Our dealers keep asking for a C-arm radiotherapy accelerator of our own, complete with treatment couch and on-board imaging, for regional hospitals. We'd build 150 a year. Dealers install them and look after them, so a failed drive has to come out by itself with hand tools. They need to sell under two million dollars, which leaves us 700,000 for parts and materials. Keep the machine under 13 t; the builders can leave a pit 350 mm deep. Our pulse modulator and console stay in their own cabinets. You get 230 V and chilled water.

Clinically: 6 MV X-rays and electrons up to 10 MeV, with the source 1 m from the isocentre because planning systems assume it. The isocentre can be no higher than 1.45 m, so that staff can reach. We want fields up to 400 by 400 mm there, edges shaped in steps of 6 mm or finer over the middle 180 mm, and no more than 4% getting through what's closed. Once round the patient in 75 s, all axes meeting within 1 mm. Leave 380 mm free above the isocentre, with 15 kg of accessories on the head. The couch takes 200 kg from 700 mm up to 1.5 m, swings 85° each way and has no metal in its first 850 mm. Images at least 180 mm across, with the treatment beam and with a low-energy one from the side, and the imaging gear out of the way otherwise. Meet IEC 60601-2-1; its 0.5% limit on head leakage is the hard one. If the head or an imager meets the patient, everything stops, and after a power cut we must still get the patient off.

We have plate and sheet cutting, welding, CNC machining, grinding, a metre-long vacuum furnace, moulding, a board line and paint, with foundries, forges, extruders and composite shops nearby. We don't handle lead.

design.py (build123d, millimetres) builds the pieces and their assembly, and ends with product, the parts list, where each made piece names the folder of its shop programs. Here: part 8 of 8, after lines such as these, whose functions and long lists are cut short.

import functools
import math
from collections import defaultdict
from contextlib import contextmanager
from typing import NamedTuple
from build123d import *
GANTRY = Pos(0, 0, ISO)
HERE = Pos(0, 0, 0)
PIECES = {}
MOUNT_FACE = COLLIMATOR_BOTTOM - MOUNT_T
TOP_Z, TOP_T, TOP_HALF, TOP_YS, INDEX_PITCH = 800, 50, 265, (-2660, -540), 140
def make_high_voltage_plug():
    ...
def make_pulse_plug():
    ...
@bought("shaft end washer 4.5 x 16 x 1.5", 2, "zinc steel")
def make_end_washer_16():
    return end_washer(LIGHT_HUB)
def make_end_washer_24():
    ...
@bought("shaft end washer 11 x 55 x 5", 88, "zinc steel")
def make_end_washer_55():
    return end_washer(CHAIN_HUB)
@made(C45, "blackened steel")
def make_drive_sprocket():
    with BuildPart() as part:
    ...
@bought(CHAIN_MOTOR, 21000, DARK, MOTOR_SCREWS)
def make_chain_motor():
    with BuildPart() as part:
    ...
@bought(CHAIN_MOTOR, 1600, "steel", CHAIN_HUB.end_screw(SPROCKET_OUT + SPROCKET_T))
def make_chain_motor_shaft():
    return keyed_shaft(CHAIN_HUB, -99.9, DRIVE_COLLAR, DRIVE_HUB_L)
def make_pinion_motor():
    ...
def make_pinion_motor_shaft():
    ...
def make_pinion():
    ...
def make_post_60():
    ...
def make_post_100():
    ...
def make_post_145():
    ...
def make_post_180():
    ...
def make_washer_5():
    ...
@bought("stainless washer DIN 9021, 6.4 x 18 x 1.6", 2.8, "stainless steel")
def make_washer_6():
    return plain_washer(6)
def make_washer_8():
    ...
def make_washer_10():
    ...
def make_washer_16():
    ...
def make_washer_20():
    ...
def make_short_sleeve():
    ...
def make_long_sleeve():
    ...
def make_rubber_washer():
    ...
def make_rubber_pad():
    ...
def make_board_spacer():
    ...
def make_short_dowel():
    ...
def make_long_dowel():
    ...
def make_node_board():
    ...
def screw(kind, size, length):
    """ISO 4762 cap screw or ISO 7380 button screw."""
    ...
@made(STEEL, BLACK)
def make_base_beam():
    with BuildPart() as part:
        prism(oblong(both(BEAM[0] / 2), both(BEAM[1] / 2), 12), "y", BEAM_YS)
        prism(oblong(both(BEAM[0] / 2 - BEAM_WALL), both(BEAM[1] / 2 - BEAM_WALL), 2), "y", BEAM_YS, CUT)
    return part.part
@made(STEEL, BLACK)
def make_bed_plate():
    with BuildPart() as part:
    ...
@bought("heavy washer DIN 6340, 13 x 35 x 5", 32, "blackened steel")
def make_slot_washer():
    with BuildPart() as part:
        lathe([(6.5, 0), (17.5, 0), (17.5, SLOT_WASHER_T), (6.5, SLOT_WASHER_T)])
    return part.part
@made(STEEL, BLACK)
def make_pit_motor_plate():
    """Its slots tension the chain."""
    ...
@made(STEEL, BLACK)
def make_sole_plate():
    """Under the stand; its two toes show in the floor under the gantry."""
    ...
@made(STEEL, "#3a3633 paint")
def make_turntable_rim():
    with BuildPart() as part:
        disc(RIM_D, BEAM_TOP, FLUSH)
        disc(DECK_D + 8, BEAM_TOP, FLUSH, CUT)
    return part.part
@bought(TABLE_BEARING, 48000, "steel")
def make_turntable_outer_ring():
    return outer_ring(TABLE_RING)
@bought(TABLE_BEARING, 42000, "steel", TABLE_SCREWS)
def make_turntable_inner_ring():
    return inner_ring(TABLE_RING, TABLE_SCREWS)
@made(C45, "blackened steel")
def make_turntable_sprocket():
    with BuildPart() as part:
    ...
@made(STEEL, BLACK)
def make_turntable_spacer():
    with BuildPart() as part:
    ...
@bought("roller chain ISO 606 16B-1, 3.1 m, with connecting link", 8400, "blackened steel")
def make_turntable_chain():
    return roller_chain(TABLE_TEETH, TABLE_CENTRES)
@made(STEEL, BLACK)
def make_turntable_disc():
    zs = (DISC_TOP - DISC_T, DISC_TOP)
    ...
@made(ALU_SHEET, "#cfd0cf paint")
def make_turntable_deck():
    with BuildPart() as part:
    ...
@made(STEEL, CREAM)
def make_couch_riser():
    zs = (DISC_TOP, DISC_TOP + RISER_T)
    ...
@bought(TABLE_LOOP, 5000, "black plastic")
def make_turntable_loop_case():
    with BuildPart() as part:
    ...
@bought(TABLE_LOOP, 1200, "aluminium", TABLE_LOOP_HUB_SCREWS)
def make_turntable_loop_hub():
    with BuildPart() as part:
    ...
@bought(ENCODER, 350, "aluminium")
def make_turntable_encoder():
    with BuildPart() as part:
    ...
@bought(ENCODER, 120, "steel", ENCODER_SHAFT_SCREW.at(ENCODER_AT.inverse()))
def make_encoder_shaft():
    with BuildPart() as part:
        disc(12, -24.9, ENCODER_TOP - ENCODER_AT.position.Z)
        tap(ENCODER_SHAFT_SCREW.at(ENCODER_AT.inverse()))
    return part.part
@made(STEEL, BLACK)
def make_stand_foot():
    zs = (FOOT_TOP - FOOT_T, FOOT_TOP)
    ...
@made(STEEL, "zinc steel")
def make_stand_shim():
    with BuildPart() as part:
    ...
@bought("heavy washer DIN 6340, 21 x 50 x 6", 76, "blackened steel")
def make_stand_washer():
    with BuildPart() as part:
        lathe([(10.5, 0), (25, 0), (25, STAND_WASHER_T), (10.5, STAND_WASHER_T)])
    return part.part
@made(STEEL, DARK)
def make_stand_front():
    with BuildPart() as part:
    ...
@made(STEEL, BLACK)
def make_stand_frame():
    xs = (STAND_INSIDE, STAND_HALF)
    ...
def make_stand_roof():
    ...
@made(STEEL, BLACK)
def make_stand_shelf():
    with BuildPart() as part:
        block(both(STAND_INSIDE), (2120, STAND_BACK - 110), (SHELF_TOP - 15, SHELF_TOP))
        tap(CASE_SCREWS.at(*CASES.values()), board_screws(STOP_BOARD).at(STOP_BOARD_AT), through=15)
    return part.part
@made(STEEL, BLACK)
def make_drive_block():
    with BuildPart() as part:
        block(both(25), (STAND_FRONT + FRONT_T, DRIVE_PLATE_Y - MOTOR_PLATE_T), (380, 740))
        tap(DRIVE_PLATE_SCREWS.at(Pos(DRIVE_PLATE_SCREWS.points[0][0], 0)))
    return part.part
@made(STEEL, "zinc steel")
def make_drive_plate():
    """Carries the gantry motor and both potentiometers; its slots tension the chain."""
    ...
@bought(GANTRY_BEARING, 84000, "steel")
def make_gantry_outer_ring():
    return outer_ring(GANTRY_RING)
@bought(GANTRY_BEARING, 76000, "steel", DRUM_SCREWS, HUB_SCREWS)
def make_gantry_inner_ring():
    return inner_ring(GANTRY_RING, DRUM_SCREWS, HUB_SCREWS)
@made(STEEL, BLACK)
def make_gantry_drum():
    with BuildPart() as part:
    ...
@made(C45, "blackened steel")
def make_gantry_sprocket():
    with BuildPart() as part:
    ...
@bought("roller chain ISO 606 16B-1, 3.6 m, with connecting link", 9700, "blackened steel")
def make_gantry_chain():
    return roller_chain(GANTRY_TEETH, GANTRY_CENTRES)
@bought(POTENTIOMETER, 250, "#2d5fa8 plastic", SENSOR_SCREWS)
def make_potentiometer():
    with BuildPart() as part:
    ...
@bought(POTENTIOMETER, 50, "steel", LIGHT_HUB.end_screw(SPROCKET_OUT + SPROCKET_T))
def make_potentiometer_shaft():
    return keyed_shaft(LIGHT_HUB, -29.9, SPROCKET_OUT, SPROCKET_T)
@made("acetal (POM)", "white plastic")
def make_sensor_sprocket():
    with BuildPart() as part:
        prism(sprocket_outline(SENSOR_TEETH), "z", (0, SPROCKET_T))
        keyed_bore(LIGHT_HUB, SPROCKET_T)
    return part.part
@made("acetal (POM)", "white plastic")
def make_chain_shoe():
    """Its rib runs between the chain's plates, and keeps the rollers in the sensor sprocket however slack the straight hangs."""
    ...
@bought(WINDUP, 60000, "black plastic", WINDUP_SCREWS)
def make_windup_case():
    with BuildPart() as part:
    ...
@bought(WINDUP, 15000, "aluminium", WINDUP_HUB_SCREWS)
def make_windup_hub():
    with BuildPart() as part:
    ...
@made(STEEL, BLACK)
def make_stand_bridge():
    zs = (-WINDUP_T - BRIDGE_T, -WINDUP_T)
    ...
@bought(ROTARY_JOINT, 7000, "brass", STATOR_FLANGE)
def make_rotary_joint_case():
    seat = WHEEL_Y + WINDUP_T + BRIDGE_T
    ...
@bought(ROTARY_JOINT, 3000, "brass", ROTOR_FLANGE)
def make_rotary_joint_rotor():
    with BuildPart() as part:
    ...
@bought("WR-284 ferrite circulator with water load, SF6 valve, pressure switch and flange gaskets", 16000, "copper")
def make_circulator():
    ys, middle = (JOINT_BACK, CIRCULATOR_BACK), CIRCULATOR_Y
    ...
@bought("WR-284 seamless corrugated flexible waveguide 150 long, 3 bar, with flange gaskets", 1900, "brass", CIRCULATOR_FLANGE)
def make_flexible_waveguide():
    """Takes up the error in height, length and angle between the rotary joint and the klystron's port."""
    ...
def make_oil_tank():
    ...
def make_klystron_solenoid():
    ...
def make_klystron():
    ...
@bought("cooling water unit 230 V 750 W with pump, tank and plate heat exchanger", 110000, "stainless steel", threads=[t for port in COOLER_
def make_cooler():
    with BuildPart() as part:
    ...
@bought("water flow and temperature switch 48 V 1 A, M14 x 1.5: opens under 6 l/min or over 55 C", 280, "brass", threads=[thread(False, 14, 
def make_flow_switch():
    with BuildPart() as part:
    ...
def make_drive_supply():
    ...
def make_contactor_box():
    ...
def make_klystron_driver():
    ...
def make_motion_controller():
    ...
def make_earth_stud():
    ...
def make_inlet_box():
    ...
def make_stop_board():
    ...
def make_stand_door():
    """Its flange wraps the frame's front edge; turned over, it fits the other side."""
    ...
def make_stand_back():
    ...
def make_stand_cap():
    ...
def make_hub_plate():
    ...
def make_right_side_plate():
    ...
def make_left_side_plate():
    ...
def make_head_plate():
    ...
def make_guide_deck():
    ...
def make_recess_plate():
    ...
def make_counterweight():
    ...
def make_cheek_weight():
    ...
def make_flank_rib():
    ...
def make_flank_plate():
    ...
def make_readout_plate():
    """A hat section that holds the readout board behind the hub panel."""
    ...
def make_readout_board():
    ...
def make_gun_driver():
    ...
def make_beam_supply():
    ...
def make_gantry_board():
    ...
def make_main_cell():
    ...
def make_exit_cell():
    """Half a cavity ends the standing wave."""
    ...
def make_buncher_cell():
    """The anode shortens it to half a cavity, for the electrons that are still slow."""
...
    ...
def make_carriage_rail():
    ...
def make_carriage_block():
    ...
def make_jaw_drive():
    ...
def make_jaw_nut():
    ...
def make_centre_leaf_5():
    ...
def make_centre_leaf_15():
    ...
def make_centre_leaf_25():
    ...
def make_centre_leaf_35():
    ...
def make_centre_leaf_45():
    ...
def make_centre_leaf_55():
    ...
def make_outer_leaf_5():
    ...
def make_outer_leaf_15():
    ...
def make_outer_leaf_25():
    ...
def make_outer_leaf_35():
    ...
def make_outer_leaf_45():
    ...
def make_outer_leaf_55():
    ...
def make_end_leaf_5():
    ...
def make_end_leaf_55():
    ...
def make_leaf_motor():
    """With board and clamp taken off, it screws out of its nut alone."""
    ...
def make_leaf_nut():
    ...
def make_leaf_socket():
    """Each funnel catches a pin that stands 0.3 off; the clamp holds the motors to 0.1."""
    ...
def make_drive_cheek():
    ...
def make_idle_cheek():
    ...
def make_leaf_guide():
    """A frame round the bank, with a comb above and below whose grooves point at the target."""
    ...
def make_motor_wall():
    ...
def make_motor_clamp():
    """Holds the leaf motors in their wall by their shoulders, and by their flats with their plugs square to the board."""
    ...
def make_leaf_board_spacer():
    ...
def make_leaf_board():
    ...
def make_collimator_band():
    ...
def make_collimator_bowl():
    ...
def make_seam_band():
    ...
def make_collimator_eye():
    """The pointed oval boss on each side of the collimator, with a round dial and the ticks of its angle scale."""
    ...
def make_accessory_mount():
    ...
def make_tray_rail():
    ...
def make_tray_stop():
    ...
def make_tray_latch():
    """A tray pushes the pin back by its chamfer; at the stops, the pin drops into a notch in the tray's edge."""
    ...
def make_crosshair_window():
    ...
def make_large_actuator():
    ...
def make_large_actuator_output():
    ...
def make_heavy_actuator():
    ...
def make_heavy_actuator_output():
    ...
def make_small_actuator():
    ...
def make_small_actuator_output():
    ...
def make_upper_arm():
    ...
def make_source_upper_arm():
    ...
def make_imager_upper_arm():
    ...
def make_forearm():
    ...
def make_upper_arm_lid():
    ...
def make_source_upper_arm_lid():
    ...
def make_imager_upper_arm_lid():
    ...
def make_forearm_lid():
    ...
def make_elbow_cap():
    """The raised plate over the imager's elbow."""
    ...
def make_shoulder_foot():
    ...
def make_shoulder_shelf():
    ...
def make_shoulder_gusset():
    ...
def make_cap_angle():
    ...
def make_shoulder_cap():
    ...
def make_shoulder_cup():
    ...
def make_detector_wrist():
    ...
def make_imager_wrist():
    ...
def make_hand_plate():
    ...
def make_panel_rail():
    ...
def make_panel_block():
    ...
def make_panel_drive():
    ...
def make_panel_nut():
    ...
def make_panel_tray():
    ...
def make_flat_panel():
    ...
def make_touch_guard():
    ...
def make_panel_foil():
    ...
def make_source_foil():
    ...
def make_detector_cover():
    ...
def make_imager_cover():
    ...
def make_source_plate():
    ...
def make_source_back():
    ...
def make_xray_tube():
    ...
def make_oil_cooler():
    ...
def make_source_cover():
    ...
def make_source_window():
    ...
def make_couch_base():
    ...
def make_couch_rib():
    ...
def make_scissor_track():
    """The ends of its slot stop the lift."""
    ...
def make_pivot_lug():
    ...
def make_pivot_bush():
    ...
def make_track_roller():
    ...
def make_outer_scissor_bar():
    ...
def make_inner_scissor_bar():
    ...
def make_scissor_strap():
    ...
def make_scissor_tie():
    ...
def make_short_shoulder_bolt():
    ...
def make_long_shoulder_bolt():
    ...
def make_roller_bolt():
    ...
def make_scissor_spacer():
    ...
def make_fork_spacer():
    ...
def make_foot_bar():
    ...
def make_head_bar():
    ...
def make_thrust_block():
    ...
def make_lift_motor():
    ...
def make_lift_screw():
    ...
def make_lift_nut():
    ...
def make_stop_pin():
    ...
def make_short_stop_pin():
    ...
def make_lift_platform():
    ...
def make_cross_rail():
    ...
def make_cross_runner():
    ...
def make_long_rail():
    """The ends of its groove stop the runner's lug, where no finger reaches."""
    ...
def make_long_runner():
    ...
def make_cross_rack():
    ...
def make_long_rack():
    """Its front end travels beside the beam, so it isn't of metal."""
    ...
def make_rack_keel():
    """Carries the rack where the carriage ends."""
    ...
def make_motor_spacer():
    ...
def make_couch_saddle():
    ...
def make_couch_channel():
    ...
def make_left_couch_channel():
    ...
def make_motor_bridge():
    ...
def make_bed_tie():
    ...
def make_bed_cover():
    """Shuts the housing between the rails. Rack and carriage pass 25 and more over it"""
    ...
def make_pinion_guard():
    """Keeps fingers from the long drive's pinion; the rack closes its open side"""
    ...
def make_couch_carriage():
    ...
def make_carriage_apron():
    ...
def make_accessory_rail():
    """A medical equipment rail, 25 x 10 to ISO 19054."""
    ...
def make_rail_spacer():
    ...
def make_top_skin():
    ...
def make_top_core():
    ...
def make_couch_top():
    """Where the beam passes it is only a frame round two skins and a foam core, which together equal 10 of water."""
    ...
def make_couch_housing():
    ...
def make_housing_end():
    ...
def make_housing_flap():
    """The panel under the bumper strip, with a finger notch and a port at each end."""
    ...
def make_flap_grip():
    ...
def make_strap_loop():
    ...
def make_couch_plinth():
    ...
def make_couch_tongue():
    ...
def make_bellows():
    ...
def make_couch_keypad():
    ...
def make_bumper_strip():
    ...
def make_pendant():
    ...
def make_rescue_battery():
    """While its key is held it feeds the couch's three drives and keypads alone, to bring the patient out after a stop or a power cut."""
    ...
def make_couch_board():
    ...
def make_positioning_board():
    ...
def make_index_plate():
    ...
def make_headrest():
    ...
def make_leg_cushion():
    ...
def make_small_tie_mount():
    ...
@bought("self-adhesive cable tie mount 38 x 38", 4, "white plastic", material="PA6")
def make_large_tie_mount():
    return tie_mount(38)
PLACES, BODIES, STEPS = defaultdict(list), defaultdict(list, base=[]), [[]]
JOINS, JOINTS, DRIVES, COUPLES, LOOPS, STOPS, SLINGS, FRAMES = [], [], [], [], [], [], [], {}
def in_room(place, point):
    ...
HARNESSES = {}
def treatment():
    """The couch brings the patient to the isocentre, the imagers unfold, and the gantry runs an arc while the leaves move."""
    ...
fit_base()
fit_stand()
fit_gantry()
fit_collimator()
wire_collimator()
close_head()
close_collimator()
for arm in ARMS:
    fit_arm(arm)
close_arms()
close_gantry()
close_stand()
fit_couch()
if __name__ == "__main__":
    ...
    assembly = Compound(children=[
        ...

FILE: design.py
        *[at * make_oil_tank() for at in PLACES["Oil tank"]],  # Oil tank
        *[at * make_klystron_solenoid() for at in PLACES["Klystron solenoid"]],  # Klystron solenoid
        *[at * make_klystron() for at in PLACES["Klystron"]],  # Klystron
        *[at * screw("Screw", 12, 35) for at in PLACES["Screw M12x35"]],  # Screw M12x35
        *[at * make_inlet_box() for at in PLACES["Inlet box"]],  # Inlet box
        *[at * screw("Screw", 8, 20) for at in PLACES["Screw M8x20"]],  # Screw M8x20
        *[at * make_drive_supply() for at in PLACES["Drive supply"]],  # Drive supply
        *[at * make_contactor_box() for at in PLACES["Contactor box"]],  # Contactor box
        *[at * make_klystron_driver() for at in PLACES["Klystron driver"]],  # Klystron driver
        *[at * make_motion_controller() for at in PLACES["Motion controller"]],  # Motion controller
        *[at * screw("Screw", 6, 12) for at in PLACES["Screw M6x12"]],  # Screw M6x12
        *[at * make_board_spacer() for at in PLACES["Board spacer"]],  # Board spacer
        *[at * make_stop_board() for at in PLACES["Stop board"]],  # Stop board
        *[at * screw("Screw", 3, 16) for at in PLACES["Screw M3x16"]],  # Screw M3x16
        *[at * make_earth_stud() for at in PLACES["Earth stud"]],  # Earth stud
        *[at * make_pulse_plug() for at in PLACES["Pulse plug"]],  # Pulse plug
        *[at * make_stand_roof() for at in PLACES["Stand roof"]],  # Stand roof
        *[at * make_hub_plate() for at in PLACES["Hub plate"]],  # Hub plate
        *[at * make_right_side_plate() for at in PLACES["Right side plate"]],  # Right side plate
        *[at * make_left_side_plate() for at in PLACES["Left side plate"]],  # Left side plate
        *[at * make_head_plate() for at in PLACES["Head plate"]],  # Head plate
        *[at * make_guide_deck() for at in PLACES["Guide deck"]],  # Guide deck
        *[at * make_recess_plate() for at in PLACES["Recess plate"]],  # Recess plate
        *[at * make_flank_rib() for at in PLACES["Flank rib"]],  # Flank rib
        *[at * make_flank_plate() for at in PLACES["Flank plate"]],  # Flank plate
        *[at * make_counterweight() for at in PLACES["Counterweight"]],  # Counterweight
        *[at * screw("Screw", 20, 300) for at in PLACES["Screw M20x300"]],  # Screw M20x300
        *[at * screw("Screw", 20, 280) for at in PLACES["Screw M20x280"]],  # Screw M20x280
        *[at * make_cheek_weight() for at in PLACES["Cheek weight"]],  # Cheek weight
        *[at * make_long_sleeve() for at in PLACES["Long sleeve"]],  # Long sleeve
        *[at * make_washer_20() for at in PLACES["Washer 20"]],  # Washer 20
        *[at * screw("Screw", 20, 160) for at in PLACES["Screw M20x160"]],  # Screw M20x160
        *[at * make_head_outer_ring() for at in PLACES["Head outer ring"]],  # Head outer ring
        *[at * make_head_inner_ring() for at in PLACES["Head inner ring"]],  # Head inner ring
        *[at * screw("Screw", 8, 40) for at in PLACES["Screw M8x40"]],  # Screw M8x40
        *[at * make_pinion_motor() for at in PLACES["Pinion motor"]],  # Pinion motor
        *[at * make_pinion_motor_shaft() for at in PLACES["Pinion motor shaft"]],  # Pinion motor shaft
        *[at * screw("Screw", 6, 30) for at in PLACES["Screw M6x30"]],  # Screw M6x30
        *[at * make_pinion() for at in PLACES["Pinion"]],  # Pinion
        *[at * make_end_washer_24() for at in PLACES["End washer 24"]],  # End washer 24
        *[at * screw("Button screw", 6, 12) for at in PLACES["Button screw M6x12"]],  # Button screw M6x12
        *[at * make_mirror_frame() for at in PLACES["Mirror frame"]],  # Mirror frame
        *[at * make_mirror_film() for at in PLACES["Mirror film"]],  # Mirror film
        *[at * make_mirror_post() for at in PLACES["Mirror post"]],  # Mirror post
        *[at * screw("Screw", 4, 10) for at in PLACES["Screw M4x10"]],  # Screw M4x10
        *[at * make_field_lamp() for at in PLACES["Field lamp"]],  # Field lamp
        *[at * screw("Screw", 4, 12) for at in PLACES["Screw M4x12"]],  # Screw M4x12
        *[at * make_dose_chamber() for at in PLACES["Dose chamber"]],  # Dose chamber
        *[at * make_carousel_motor() for at in PLACES["Carousel motor"]],  # Carousel motor
        *[at * make_carousel_shaft() for at in PLACES["Carousel shaft"]],  # Carousel shaft
        *[at * screw("Screw", 4, 50) for at in PLACES["Screw M4x50"]],  # Screw M4x50
        *[at * make_carousel() for at in PLACES["Carousel"]],  # Carousel
        *[at * make_flattening_filter() for at in PLACES["Flattening filter"]],  # Flattening filter
        *[at * make_scattering_foil() for at in PLACES["Scattering foil"]],  # Scattering foil
        *[at * make_carousel_shield() for at in PLACES["Carousel shield"]],  # Carousel shield
        *[at * make_primary_shield() for at in PLACES["Primary shield"]],  # Primary shield
        *[at * make_shield_plate() for at in PLACES["Shield plate"]],  # Shield plate
        *[at * make_primary_collimator() for at in PLACES["Primary collimator"]],  # Primary collimator
        *[at * make_target_drive() for at in PLACES["Target drive"]],  # Target drive
        *[at * make_target_drive_rod() for at in PLACES["Target drive rod"]],  # Target drive rod
        *[at * make_target() for at in PLACES["Target"]],  # Target
        *[at * make_hose_nipple() for at in PLACES["Hose nipple"]],  # Hose nipple
        *[at * screw("Screw", 4, 25) for at in PLACES["Screw M4x25"]],  # Screw M4x25
        *[at * make_lower_rear_shield() for at in PLACES["Lower rear shield"]],  # Lower rear shield
        *[at * make_short_sleeve() for at in PLACES["Short sleeve"]],  # Short sleeve
        *[at * make_exit_cell() for at in PLACES["Exit cell"]],  # Exit cell
        *[at * make_side_cell() for at in PLACES["Side cell"]],  # Side cell
        *[at * make_main_cell() for at in PLACES["Main cell"]],  # Main cell
        *[at * make_drift_collar() for at in PLACES["Drift collar"]],  # Drift collar
        *[at * make_coupler_cell() for at in PLACES["Coupler cell"]],  # Coupler cell
        *[at * make_buncher_cell() for at in PLACES["Buncher cell"]],  # Buncher cell
        *[at * make_anode() for at in PLACES["Anode"]],  # Anode
        *[at * make_gun_flange() for at in PLACES["Gun flange"]],  # Gun flange
        *[at * make_window_neck() for at in PLACES["Window neck"]],  # Window neck
        *[at * make_pump_nipple() for at in PLACES["Pump nipple"]],  # Pump nipple
        *[at * make_cooling_tube() for at in PLACES["Cooling tube"]],  # Cooling tube
        *[at * make_hose_elbow() for at in PLACES["Hose elbow"]],  # Hose elbow
        *[at * make_drift_tube() for at in PLACES["Drift tube"]],  # Drift tube
        *[at * make_vacuum_chamber_half() for at in PLACES["Vacuum chamber half"]],  # Vacuum chamber half
        *[at * make_beam_window() for at in PLACES["Beam window"]],  # Beam window
        *[at * make_microwave_window() for at in PLACES["Microwave window"]],  # Microwave window
        *[at * make_gun_gasket() for at in PLACES["Gun gasket"]],  # Gun gasket
        *[at * make_electron_gun() for at in PLACES["Electron gun"]],  # Electron gun
        *[at * make_pump_gasket() for at in PLACES["Pump gasket"]],  # Pump gasket
        *[at * make_ion_pump() for at in PLACES["Ion pump"]],  # Ion pump
        *[at * make_valve_gasket() for at in PLACES["Valve gasket"]],  # Valve gasket
        *[at * make_roughing_valve() for at in PLACES["Roughing valve"]],  # Roughing valve
        *[at * screw("Screw", 6, 25) for at in PLACES["Screw M6x25"]],  # Screw M6x25
        *[at * make_guide_saddle() for at in PLACES["Guide saddle"]],  # Guide saddle
        *[at * make_guide_strap() for at in PLACES["Guide strap"]],  # Guide strap
        *[at * screw("Screw", 10, 90) for at in PLACES["Screw M10x90"]],  # Screw M10x90
        *[at * screw("Screw", 10, 40) for at in PLACES["Screw M10x40"]],  # Screw M10x40
        *[at * make_focus_coil() for at in PLACES["Focus coil"]],  # Focus coil
        *[at * make_magnet_yoke() for at in PLACES["Magnet yoke"]],  # Magnet yoke
        *[at * make_magnet_coil() for at in PLACES["Magnet coil"]],  # Magnet coil
        *[at * make_gap_shield() for at in PLACES["Gap shield"]],  # Gap shield
        *[at * make_short_dowel() for at in PLACES["Short dowel"]],  # Short dowel
        *[at * screw("Screw", 12, 110) for at in PLACES["Screw M12x110"]],  # Screw M12x110
        *[at * make_side_shield() for at in PLACES["Side shield"]],  # Side shield
        *[at * make_shield_shim() for at in PLACES["Shield shim"]],  # Shield shim
        *[at * make_nose_shield() for at in PLACES["Nose shield"]],  # Nose shield
        *[at * make_upper_rear_shield() for at in PLACES["Upper rear shield"]],  # Upper rear shield
        *[at * make_washer_16() for at in PLACES["Washer 16"]],  # Washer 16
        *[at * screw("Screw", 16, 120) for at in PLACES["Screw M16x120"]],  # Screw M16x120
        *[at * screw("Screw", 16, 220) for at in PLACES["Screw M16x220"]],  # Screw M16x220
        *[at * make_waveguide() for at in PLACES["Waveguide"]],  # Waveguide
        *[at * make_waveguide_flange() for at in PLACES["Waveguide flange"]],  # Waveguide flange
        *[at * screw("Screw", 20, 65) for at in PLACES["Screw M20x65"]],  # Screw M20x65
        *[at * make_gun_driver() for at in PLACES["Gun driver"]],  # Gun driver
        *[at * make_beam_supply() for at in PLACES["Beam supply"]],  # Beam supply
        *[at * make_gantry_board() for at in PLACES["Gantry board"]],  # Gantry board
        *[at * make_readout_plate() for at in PLACES["Readout plate"]],  # Readout plate
        *[at * screw("Screw", 6, 16) for at in PLACES["Screw M6x16"]],  # Screw M6x16
        *[at * make_readout_board() for at in PLACES["Readout board"]],  # Readout board
        *[at * make_range_bar() for at in PLACES["Range bar"]],  # Range bar
        *[at * make_range_lamp() for at in PLACES["Range lamp"]],  # Range lamp
        *[at * screw("Screw", 5, 10) for at in PLACES["Screw M5x10"]],  # Screw M5x10
        *[at * make_laser_guard() for at in PLACES["Laser guard"]],  # Laser guard
        *[at * make_small_tie_mount() for at in PLACES["Small tie mount"]],  # Small tie mount
        *[at * make_high_voltage_plug() for at in PLACES["High voltage plug"]],  # High voltage plug
        *[at * make_post_145() for at in PLACES["Post 145"]],  # Post 145
        *[at * make_rubber_pad() for at in PLACES["Rubber pad"]],  # Rubber pad
        *[at * make_throat() for at in PLACES["Throat"]],  # Throat
        *[at * screw("Button screw", 6, 25) for at in PLACES["Button screw M6x25"]],  # Button screw M6x25
        *[at * make_collimator_gear() for at in PLACES["Collimator gear"]],  # Collimator gear
        *[at * make_collimator_neck() for at in PLACES["Collimator neck"]],  # Collimator neck
        *[at * make_head_reel_case() for at in PLACES["Head reel case"]],  # Head reel case
        *[at * make_head_reel_hub() for at in PLACES["Head reel hub"]],  # Head reel hub
        *[at * make_collimator_deck() for at in PLACES["Collimator deck"]],  # Collimator deck
        *[at * screw("Screw", 8, 80) for at in PLACES["Screw M8x80"]],  # Screw M8x80
        *[at * make_long_dowel() for at in PLACES["Long dowel"]],  # Long dowel
        *[at * make_upper_jaw() for at in PLACES["Upper jaw"]],  # Upper jaw
        *[at * make_arc_rail() for at in PLACES["Arc rail"]],  # Arc rail
        *[at * make_arc_block() for at in PLACES["Arc block"]],  # Arc block
        *[at * screw("Screw", 4, 16) for at in PLACES["Screw M4x16"]],  # Screw M4x16
        *[at * make_jaw_drive() for at in PLACES["Jaw drive"]],  # Jaw drive
        *[at * make_jaw_nut() for at in PLACES["Jaw nut"]],  # Jaw nut
        *[at * screw("Screw", 3, 25) for at in PLACES["Screw M3x25"]],  # Screw M3x25
        *[at * make_cross_wall() for at in PLACES["Cross wall"]],  # Cross wall
        *[at * screw("Screw", 4, 20) for at in PLACES["Screw M4x20"]],  # Screw M4x20
        *[at * make_lower_jaw() for at in PLACES["Lower jaw"]],  # Lower jaw
        *[at * make_jaw_rail() for at in PLACES["Jaw rail"]],  # Jaw rail
        *[at * make_jaw_block() for at in PLACES["Jaw block"]],  # Jaw block
        *[at * make_motor_wall() for at in PLACES["Motor wall"]],  # Motor wall
        *[at * make_leaf_motor() for at in PLACES["Leaf motor"]],  # Leaf motor
        *[at * make_leaf_nut() for at in PLACES["Leaf nut"]],  # Leaf nut
        *[at * make_end_leaf_5() for at in PLACES["End leaf 5"]],  # End leaf 5
        *[at * make_leaf_guide() for at in PLACES["Leaf guide"]],  # Leaf guide
        *[at * make_outer_leaf_25() for at in PLACES["Outer leaf 25"]],  # Outer leaf 25
        *[at * make_outer_leaf_45() for at in PLACES["Outer leaf 45"]],  # Outer leaf 45
        *[at * make_outer_leaf_15() for at in PLACES["Outer leaf 15"]],  # Outer leaf 15
        *[at * make_outer_leaf_35() for at in PLACES["Outer leaf 35"]],  # Outer leaf 35
        *[at * make_outer_leaf_55() for at in PLACES["Outer leaf 55"]],  # Outer leaf 55
        *[at * make_outer_leaf_5() for at in PLACES["Outer leaf 5"]],  # Outer leaf 5
        *[at * make_centre_leaf_35() for at in PLACES["Centre leaf 35"]],  # Centre leaf 35
        *[at * make_centre_leaf_55() for at in PLACES["Centre leaf 55"]],  # Centre leaf 55
        *[at * make_centre_leaf_5() for at in PLACES["Centre leaf 5"]],  # Centre leaf 5
        *[at * make_centre_leaf_25() for at in PLACES["Centre leaf 25"]],  # Centre leaf 25
        *[at * make_centre_leaf_45() for at in PLACES["Centre leaf 45"]],  # Centre leaf 45
        *[at * make_centre_leaf_15() for at in PLACES["Centre leaf 15"]],  # Centre leaf 15
        *[at * make_end_leaf_55() for at in PLACES["End leaf 55"]],  # End leaf 55
        *[at * make_drive_cheek() for at in PLACES["Drive cheek"]],  # Drive cheek
        *[at * make_idle_cheek() for at in PLACES["Idle cheek"]],  # Idle cheek
        *[at * screw("Screw", 5, 20) for at in PLACES["Screw M5x20"]],  # Screw M5x20
        *[at * make_leaf_board_spacer() for at in PLACES["Leaf board spacer"]],  # Leaf board spacer
        *[at * make_motor_clamp() for at in PLACES["Motor clamp"]],  # Motor clamp
        *[at * make_leaf_board() for at in PLACES["Leaf board"]],  # Leaf board
        *[at * make_leaf_socket() for at in PLACES["Leaf socket"]],  # Leaf socket
        *[at * make_carriage_rail() for at in PLACES["Carriage rail"]],  # Carriage rail

        *[at * make_carriage_block() for at in PLACES["Carriage block"]],  # Carriage block
        *[at * make_long_wall() for at in PLACES["Long wall"]],  # Long wall
        *[at * make_node_board() for at in PLACES["Node board"]],  # Node board
        *[at * screw("Button screw", 6, 30) for at in PLACES["Button screw M6x30"]],  # Button screw M6x30
        *[at * make_post_60() for at in PLACES["Post 60"]],  # Post 60
        *[at * make_post_100() for at in PLACES["Post 100"]],  # Post 100
        *[at * make_chin() for at in PLACES["Chin"]],  # Chin
        *[at * make_hood() for at in PLACES["Hood"]],  # Hood
        *[at * make_name_plate() for at in PLACES["Name plate"]],  # Name plate
        *[at * make_range_lens() for at in PLACES["Range lens"]],  # Range lens
        *[at * make_throat_trim() for at in PLACES["Throat trim"]],  # Throat trim
        *[at * make_post_180() for at in PLACES["Post 180"]],  # Post 180
        *[at * make_right_rear_cover() for at in PLACES["Right rear cover"]],  # Right rear cover
        *[at * make_left_rear_cover() for at in PLACES["Left rear cover"]],  # Left rear cover
        *[at * make_rubber_washer() for at in PLACES["Rubber washer"]],  # Rubber washer
        *[at * make_collimator_band() for at in PLACES["Collimator band"]],  # Collimator band
        *[at * screw("Button screw", 6, 20) for at in PLACES["Button screw M6x20"]],  # Button screw M6x20
        *[at * make_collimator_bowl() for at in PLACES["Collimator bowl"]],  # Collimator bowl
        *[at * make_seam_band() for at in PLACES["Seam band"]],  # Seam band
        *[at * make_accessory_mount() for at in PLACES["Accessory mount"]],  # Accessory mount
        *[at * make_crosshair_window() for at in PLACES["Crosshair window"]],  # Crosshair window
        *[at * make_collimator_eye() for at in PLACES["Collimator eye"]],  # Collimator eye
        *[at * make_tray_rail() for at in PLACES["Tray rail"]],  # Tray rail
        *[at * make_tray_stop() for at in PLACES["Tray stop"]],  # Tray stop
        *[at * make_tray_latch() for at in PLACES["Tray latch"]],  # Tray latch
        *[at * screw("Button screw", 5, 25) for at in PLACES["Button screw M5x25"]],  # Button screw M5x25
        *[at * make_shoulder_foot() for at in PLACES["Shoulder foot"]],  # Shoulder foot
        *[at * make_shoulder_shelf() for at in PLACES["Shoulder shelf"]],  # Shoulder shelf
        *[at * make_shoulder_gusset() for at in PLACES["Shoulder gusset"]],  # Shoulder gusset
        *[at * make_upper_arm() for at in PLACES["Upper arm"]],  # Upper arm
        *[at * make_large_actuator() for at in PLACES["Large actuator"]],  # Large actuator
        *[at * make_large_actuator_output() for at in PLACES["Large actuator output"]],  # Large actuator output
        *[at * screw("Screw", 10, 45) for at in PLACES["Screw M10x45"]],  # Screw M10x45
        *[at * make_forearm() for at in PLACES["Forearm"]],  # Forearm
        *[at * make_small_actuator() for at in PLACES["Small actuator"]],  # Small actuator
        *[at * make_small_actuator_output() for at in PLACES["Small actuator output"]],  # Small actuator output
        *[at * make_detector_wrist() for at in PLACES["Detector wrist"]],  # Detector wrist
        *[at * make_hand_plate() for at in PLACES["Hand plate"]],  # Hand plate
        *[at * make_panel_rail() for at in PLACES["Panel rail"]],  # Panel rail
        *[at * make_panel_block() for at in PLACES["Panel block"]],  # Panel block
        *[at * make_panel_drive() for at in PLACES["Panel drive"]],  # Panel drive
        *[at * make_panel_nut() for at in PLACES["Panel nut"]],  # Panel nut
        *[at * make_panel_tray() for at in PLACES["Panel tray"]],  # Panel tray
        *[at * make_flat_panel() for at in PLACES["Flat panel"]],  # Flat panel
        *[at * make_touch_guard() for at in PLACES["Touch guard"]],  # Touch guard
        *[at * make_detector_cover() for at in PLACES["Detector cover"]],  # Detector cover
        *[at * make_panel_foil() for at in PLACES["Panel foil"]],  # Panel foil
        *[at * make_upper_arm_lid() for at in PLACES["Upper arm lid"]],  # Upper arm lid
        *[at * screw("Button screw", 4, 12) for at in PLACES["Button screw M4x12"]],  # Button screw M4x12
        *[at * make_forearm_lid() for at in PLACES["Forearm lid"]],  # Forearm lid
        *[at * screw("Screw", 16, 40) for at in PLACES["Screw M16x40"]],  # Screw M16x40
        *[at * make_source_upper_arm() for at in PLACES["Source upper arm"]],  # Source upper arm
        *[at * make_heavy_actuator() for at in PLACES["Heavy actuator"]],  # Heavy actuator
        *[at * make_heavy_actuator_output() for at in PLACES["Heavy actuator output"]],  # Heavy actuator output
        *[at * make_source_plate() for at in PLACES["Source plate"]],  # Source plate
        *[at * make_source_back() for at in PLACES["Source back"]],  # Source back
        *[at * make_xray_tube() for at in PLACES["Xray tube"]],  # Xray tube
        *[at * make_source_cover() for at in PLACES["Source cover"]],  # Source cover
        *[at * make_source_foil() for at in PLACES["Source foil"]],  # Source foil
        *[at * make_source_window() for at in PLACES["Source window"]],  # Source window
        *[at * make_oil_cooler() for at in PLACES["Oil cooler"]],  # Oil cooler
        *[at * make_source_upper_arm_lid() for at in PLACES["Source upper arm lid"]],  # Source upper arm lid
        *[at * make_imager_upper_arm() for at in PLACES["Imager upper arm"]],  # Imager upper arm
        *[at * make_imager_wrist() for at in PLACES["Imager wrist"]],  # Imager wrist
        *[at * make_imager_cover() for at in PLACES["Imager cover"]],  # Imager cover
        *[at * make_imager_upper_arm_lid() for at in PLACES["Imager upper arm lid"]],  # Imager upper arm lid
        *[at * make_elbow_cap() for at in PLACES["Elbow cap"]],  # Elbow cap
        *[at * make_cap_angle() for at in PLACES["Cap angle"]],  # Cap angle
        *[at * make_shoulder_cap() for at in PLACES["Shoulder cap"]],  # Shoulder cap
        *[at * make_washer_5() for at in PLACES["Washer 5"]],  # Washer 5
        *[at * screw("Button screw", 5, 10) for at in PLACES["Button screw M5x10"]],  # Button screw M5x10
        *[at * make_shoulder_cup() for at in PLACES["Shoulder cup"]],  # Shoulder cup
        *[at * make_face_cover() for at in PLACES["Face cover"]],  # Face cover
        *[at * screw("Button screw", 6, 16) for at in PLACES["Button screw M6x16"]],  # Button screw M6x16
        *[at * make_hub_panel() for at in PLACES["Hub panel"]],  # Hub panel
        *[at * make_readout_window() for at in PLACES["Readout window"]],  # Readout window
        *[at * make_belly() for at in PLACES["Belly"]],  # Belly
        *[at * make_wide_pull() for at in PLACES["Wide pull"]],  # Wide pull
        *[at * make_narrow_pull() for at in PLACES["Narrow pull"]],  # Narrow pull
        *[at * make_shelf_stiffener() for at in PLACES["Shelf stiffener"]],  # Shelf stiffener
        *[at * make_washer_8() for at in PLACES["Washer 8"]],  # Washer 8
        *[at * screw("Button screw", 8, 14) for at in PLACES["Button screw M8x14"]],  # Button screw M8x14
        *[at * make_stand_back() for at in PLACES["Stand back"]],  # Stand back
        *[at * make_stand_door() for at in PLACES["Stand door"]],  # Stand door
        *[at * make_stand_cap() for at in PLACES["Stand cap"]],  # Stand cap
        *[at * make_couch_base() for at in PLACES["Couch base"]],  # Couch base
        *[at * make_couch_rib() for at in PLACES["Couch rib"]],  # Couch rib
        *[at * make_scissor_track() for at in PLACES["Scissor track"]],  # Scissor track
        *[at * make_pivot_lug() for at in PLACES["Pivot lug"]],  # Pivot lug
        *[at * make_pivot_bush() for at in PLACES["Pivot bush"]],  # Pivot bush
        *[at * make_thrust_block() for at in PLACES["Thrust block"]],  # Thrust block
        *[at * make_lift_motor() for at in PLACES["Lift motor"]],  # Lift motor
        *[at * make_lift_screw() for at in PLACES["Lift screw"]],  # Lift screw
        *[at * screw("Screw", 10, 80) for at in PLACES["Screw M10x80"]],  # Screw M10x80
        *[at * make_foot_bar() for at in PLACES["Foot bar"]],  # Foot bar
        *[at * make_lift_nut() for at in PLACES["Lift nut"]],  # Lift nut
        *[at * make_outer_scissor_bar() for at in PLACES["Outer scissor bar"]],  # Outer scissor bar
        *[at * make_scissor_tie() for at in PLACES["Scissor tie"]],  # Scissor tie
        *[at * make_inner_scissor_bar() for at in PLACES["Inner scissor bar"]],  # Inner scissor bar
        *[at * make_scissor_strap() for at in PLACES["Scissor strap"]],  # Scissor strap
        *[at * make_short_shoulder_bolt() for at in PLACES["Short shoulder bolt"]],  # Short shoulder bolt
        *[at * make_scissor_spacer() for at in PLACES["Scissor spacer"]],  # Scissor spacer
        *[at * make_track_roller() for at in PLACES["Track roller"]],  # Track roller
        *[at * make_long_shoulder_bolt() for at in PLACES["Long shoulder bolt"]],  # Long shoulder bolt
        *[at * make_couch_plinth() for at in PLACES["Couch plinth"]],  # Couch plinth
        *[at * make_couch_tongue() for at in PLACES["Couch tongue"]],  # Couch tongue
        *[at * make_head_bar() for at in PLACES["Head bar"]],  # Head bar
        *[at * make_lift_platform() for at in PLACES["Lift platform"]],  # Lift platform
        *[at * make_cross_rail() for at in PLACES["Cross rail"]],  # Cross rail

        *[at * make_cross_runner() for at in PLACES["Cross runner"]],  # Cross runner
        *[at * make_cross_rack() for at in PLACES["Cross rack"]],  # Cross rack
        *[at * make_stop_pin() for at in PLACES["Stop pin"]],  # Stop pin
        *[at * make_fork_spacer() for at in PLACES["Fork spacer"]],  # Fork spacer
        *[at * make_roller_bolt() for at in PLACES["Roller bolt"]],  # Roller bolt
        *[at * make_couch_saddle() for at in PLACES["Couch saddle"]],  # Couch saddle
        *[at * make_motor_spacer() for at in PLACES["Motor spacer"]],  # Motor spacer
        *[at * make_short_stop_pin() for at in PLACES["Short stop pin"]],  # Short stop pin
        *[at * make_couch_board() for at in PLACES["Couch board"]],  # Couch board
        *[at * make_rescue_battery() for at in PLACES["Rescue battery"]],  # Rescue battery
        *[at * screw("Screw", 5, 12) for at in PLACES["Screw M5x12"]],  # Screw M5x12
        *[at * make_bellows() for at in PLACES["Bellows"]],  # Bellows
        *[at * make_motor_bridge() for at in PLACES["Motor bridge"]],  # Motor bridge
        *[at * screw("Screw", 6, 40) for at in PLACES["Screw M6x40"]],  # Screw M6x40
        *[at * make_pinion_guard() for at in PLACES["Pinion guard"]],  # Pinion guard
        *[at * make_bed_tie() for at in PLACES["Bed tie"]],  # Bed tie
        *[at * make_left_couch_channel() for at in PLACES["Left couch channel"]],  # Left couch channel
        *[at * make_long_rail() for at in PLACES["Long rail"]],  # Long rail
        *[at * make_long_runner() for at in PLACES["Long runner"]],  # Long runner
        *[at * make_couch_channel() for at in PLACES["Couch channel"]],  # Couch channel
        *[at * make_couch_housing() for at in PLACES["Couch housing"]],  # Couch housing
        *[at * make_housing_end() for at in PLACES["Housing end"]],  # Housing end
        *[at * make_couch_keypad() for at in PLACES["Couch keypad"]],  # Couch keypad
        *[at * make_bumper_strip() for at in PLACES["Bumper strip"]],  # Bumper strip
        *[at * make_pendant() for at in PLACES["Pendant"]],  # Pendant
        *[at * make_housing_flap() for at in PLACES["Housing flap"]],  # Housing flap
        *[at * make_flap_grip() for at in PLACES["Flap grip"]],  # Flap grip
        *[at * make_strap_loop() for at in PLACES["Strap loop"]],  # Strap loop
        *[at * make_bed_cover() for at in PLACES["Bed cover"]],  # Bed cover
        *[at * make_couch_carriage() for at in PLACES["Couch carriage"]],  # Couch carriage
        *[at * make_long_rack() for at in PLACES["Long rack"]],  # Long rack
        *[at * make_carriage_apron() for at in PLACES["Carriage apron"]],  # Carriage apron
        *[at * make_rail_spacer() for at in PLACES["Rail spacer"]],  # Rail spacer
        *[at * make_accessory_rail() for at in PLACES["Accessory rail"]],  # Accessory rail
        *[at * screw("Button screw", 6, 40) for at in PLACES["Button screw M6x40"]],  # Button screw M6x40
        *[at * make_couch_top() for at in PLACES["Couch top"]],  # Couch top
        *[at * make_top_skin() for at in PLACES["Top skin"]],  # Top skin
        *[at * make_top_core() for at in PLACES["Top core"]],  # Top core
        *[at * make_rack_keel() for at in PLACES["Rack keel"]],  # Rack keel
        *[at * make_washer_10() for at in PLACES["Washer 10"]],  # Washer 10
        *[at * screw("Screw", 10, 60) for at in PLACES["Screw M10x60"]],  # Screw M10x60
        *[at * make_positioning_board() for at in PLACES["Positioning board"]],  # Positioning board
        *[at * make_headrest() for at in PLACES["Headrest"]],  # Headrest
        *[at * make_index_plate() for at in PLACES["Index plate"]],  # Index plate
        *[at * make_leg_cushion() for at in PLACES["Leg cushion"]],  # Leg cushion
    ])
    product = {
        "name": "Radiotherapy linear accelerator", "yearly": 150,
        "pieces": {name: PIECES[name] for name in PLACES}, "bodies": BODIES, "joins": JOINS, "joints": JOINTS, "stops": STOPS,
        "loops": LOOPS, "couples": COUPLES, "slings": SLINGS, "drives": DRIVES, "harnesses": [h.words for h in HARNESSES.values()], "order": STEPS[0], "show": treatment(),
        "tools": [{"on": "Top skin-2", "at": in_room(HERE, (0, -1400, TOP_Z)), "payload_kg": 200}, {"on": "Accessory mount-1", "at": in_room(GANTRY, (0, 0, MOUNT_FACE)), "payload_kg": 15}],
        "carries": [{"on": ["Couch top-1", "Top skin-2"], "newtons": 2000}],
        "stands": False, "mounted": ["Base beam-1", "Base beam-2"],  # grouted into a pit, whose flooring covers the turntable's chain
        "spec": {"grams": 11600000,  # stand and gantry 10 t, base frame 1 t, couch 0.6 t
                 "volts": 230,  # the modulator takes three phases, 45 kVA, and hands this one on
                 "flows": [{"of": "water", "bar": 6, "in": in_room(FRAMES[f"{fitting}-{k}"], mouth), "out": in_room(FRAMES[f"{fitting}-{k + 1}"], mouth)}
                           for fitting, k, mouth in (("Hose elbow", 1, (20, 0, 10)), ("Hose elbow", 3, (20, 0, 10)), ("Hose nipple", 1, (0, 0, 12)))]},
    }
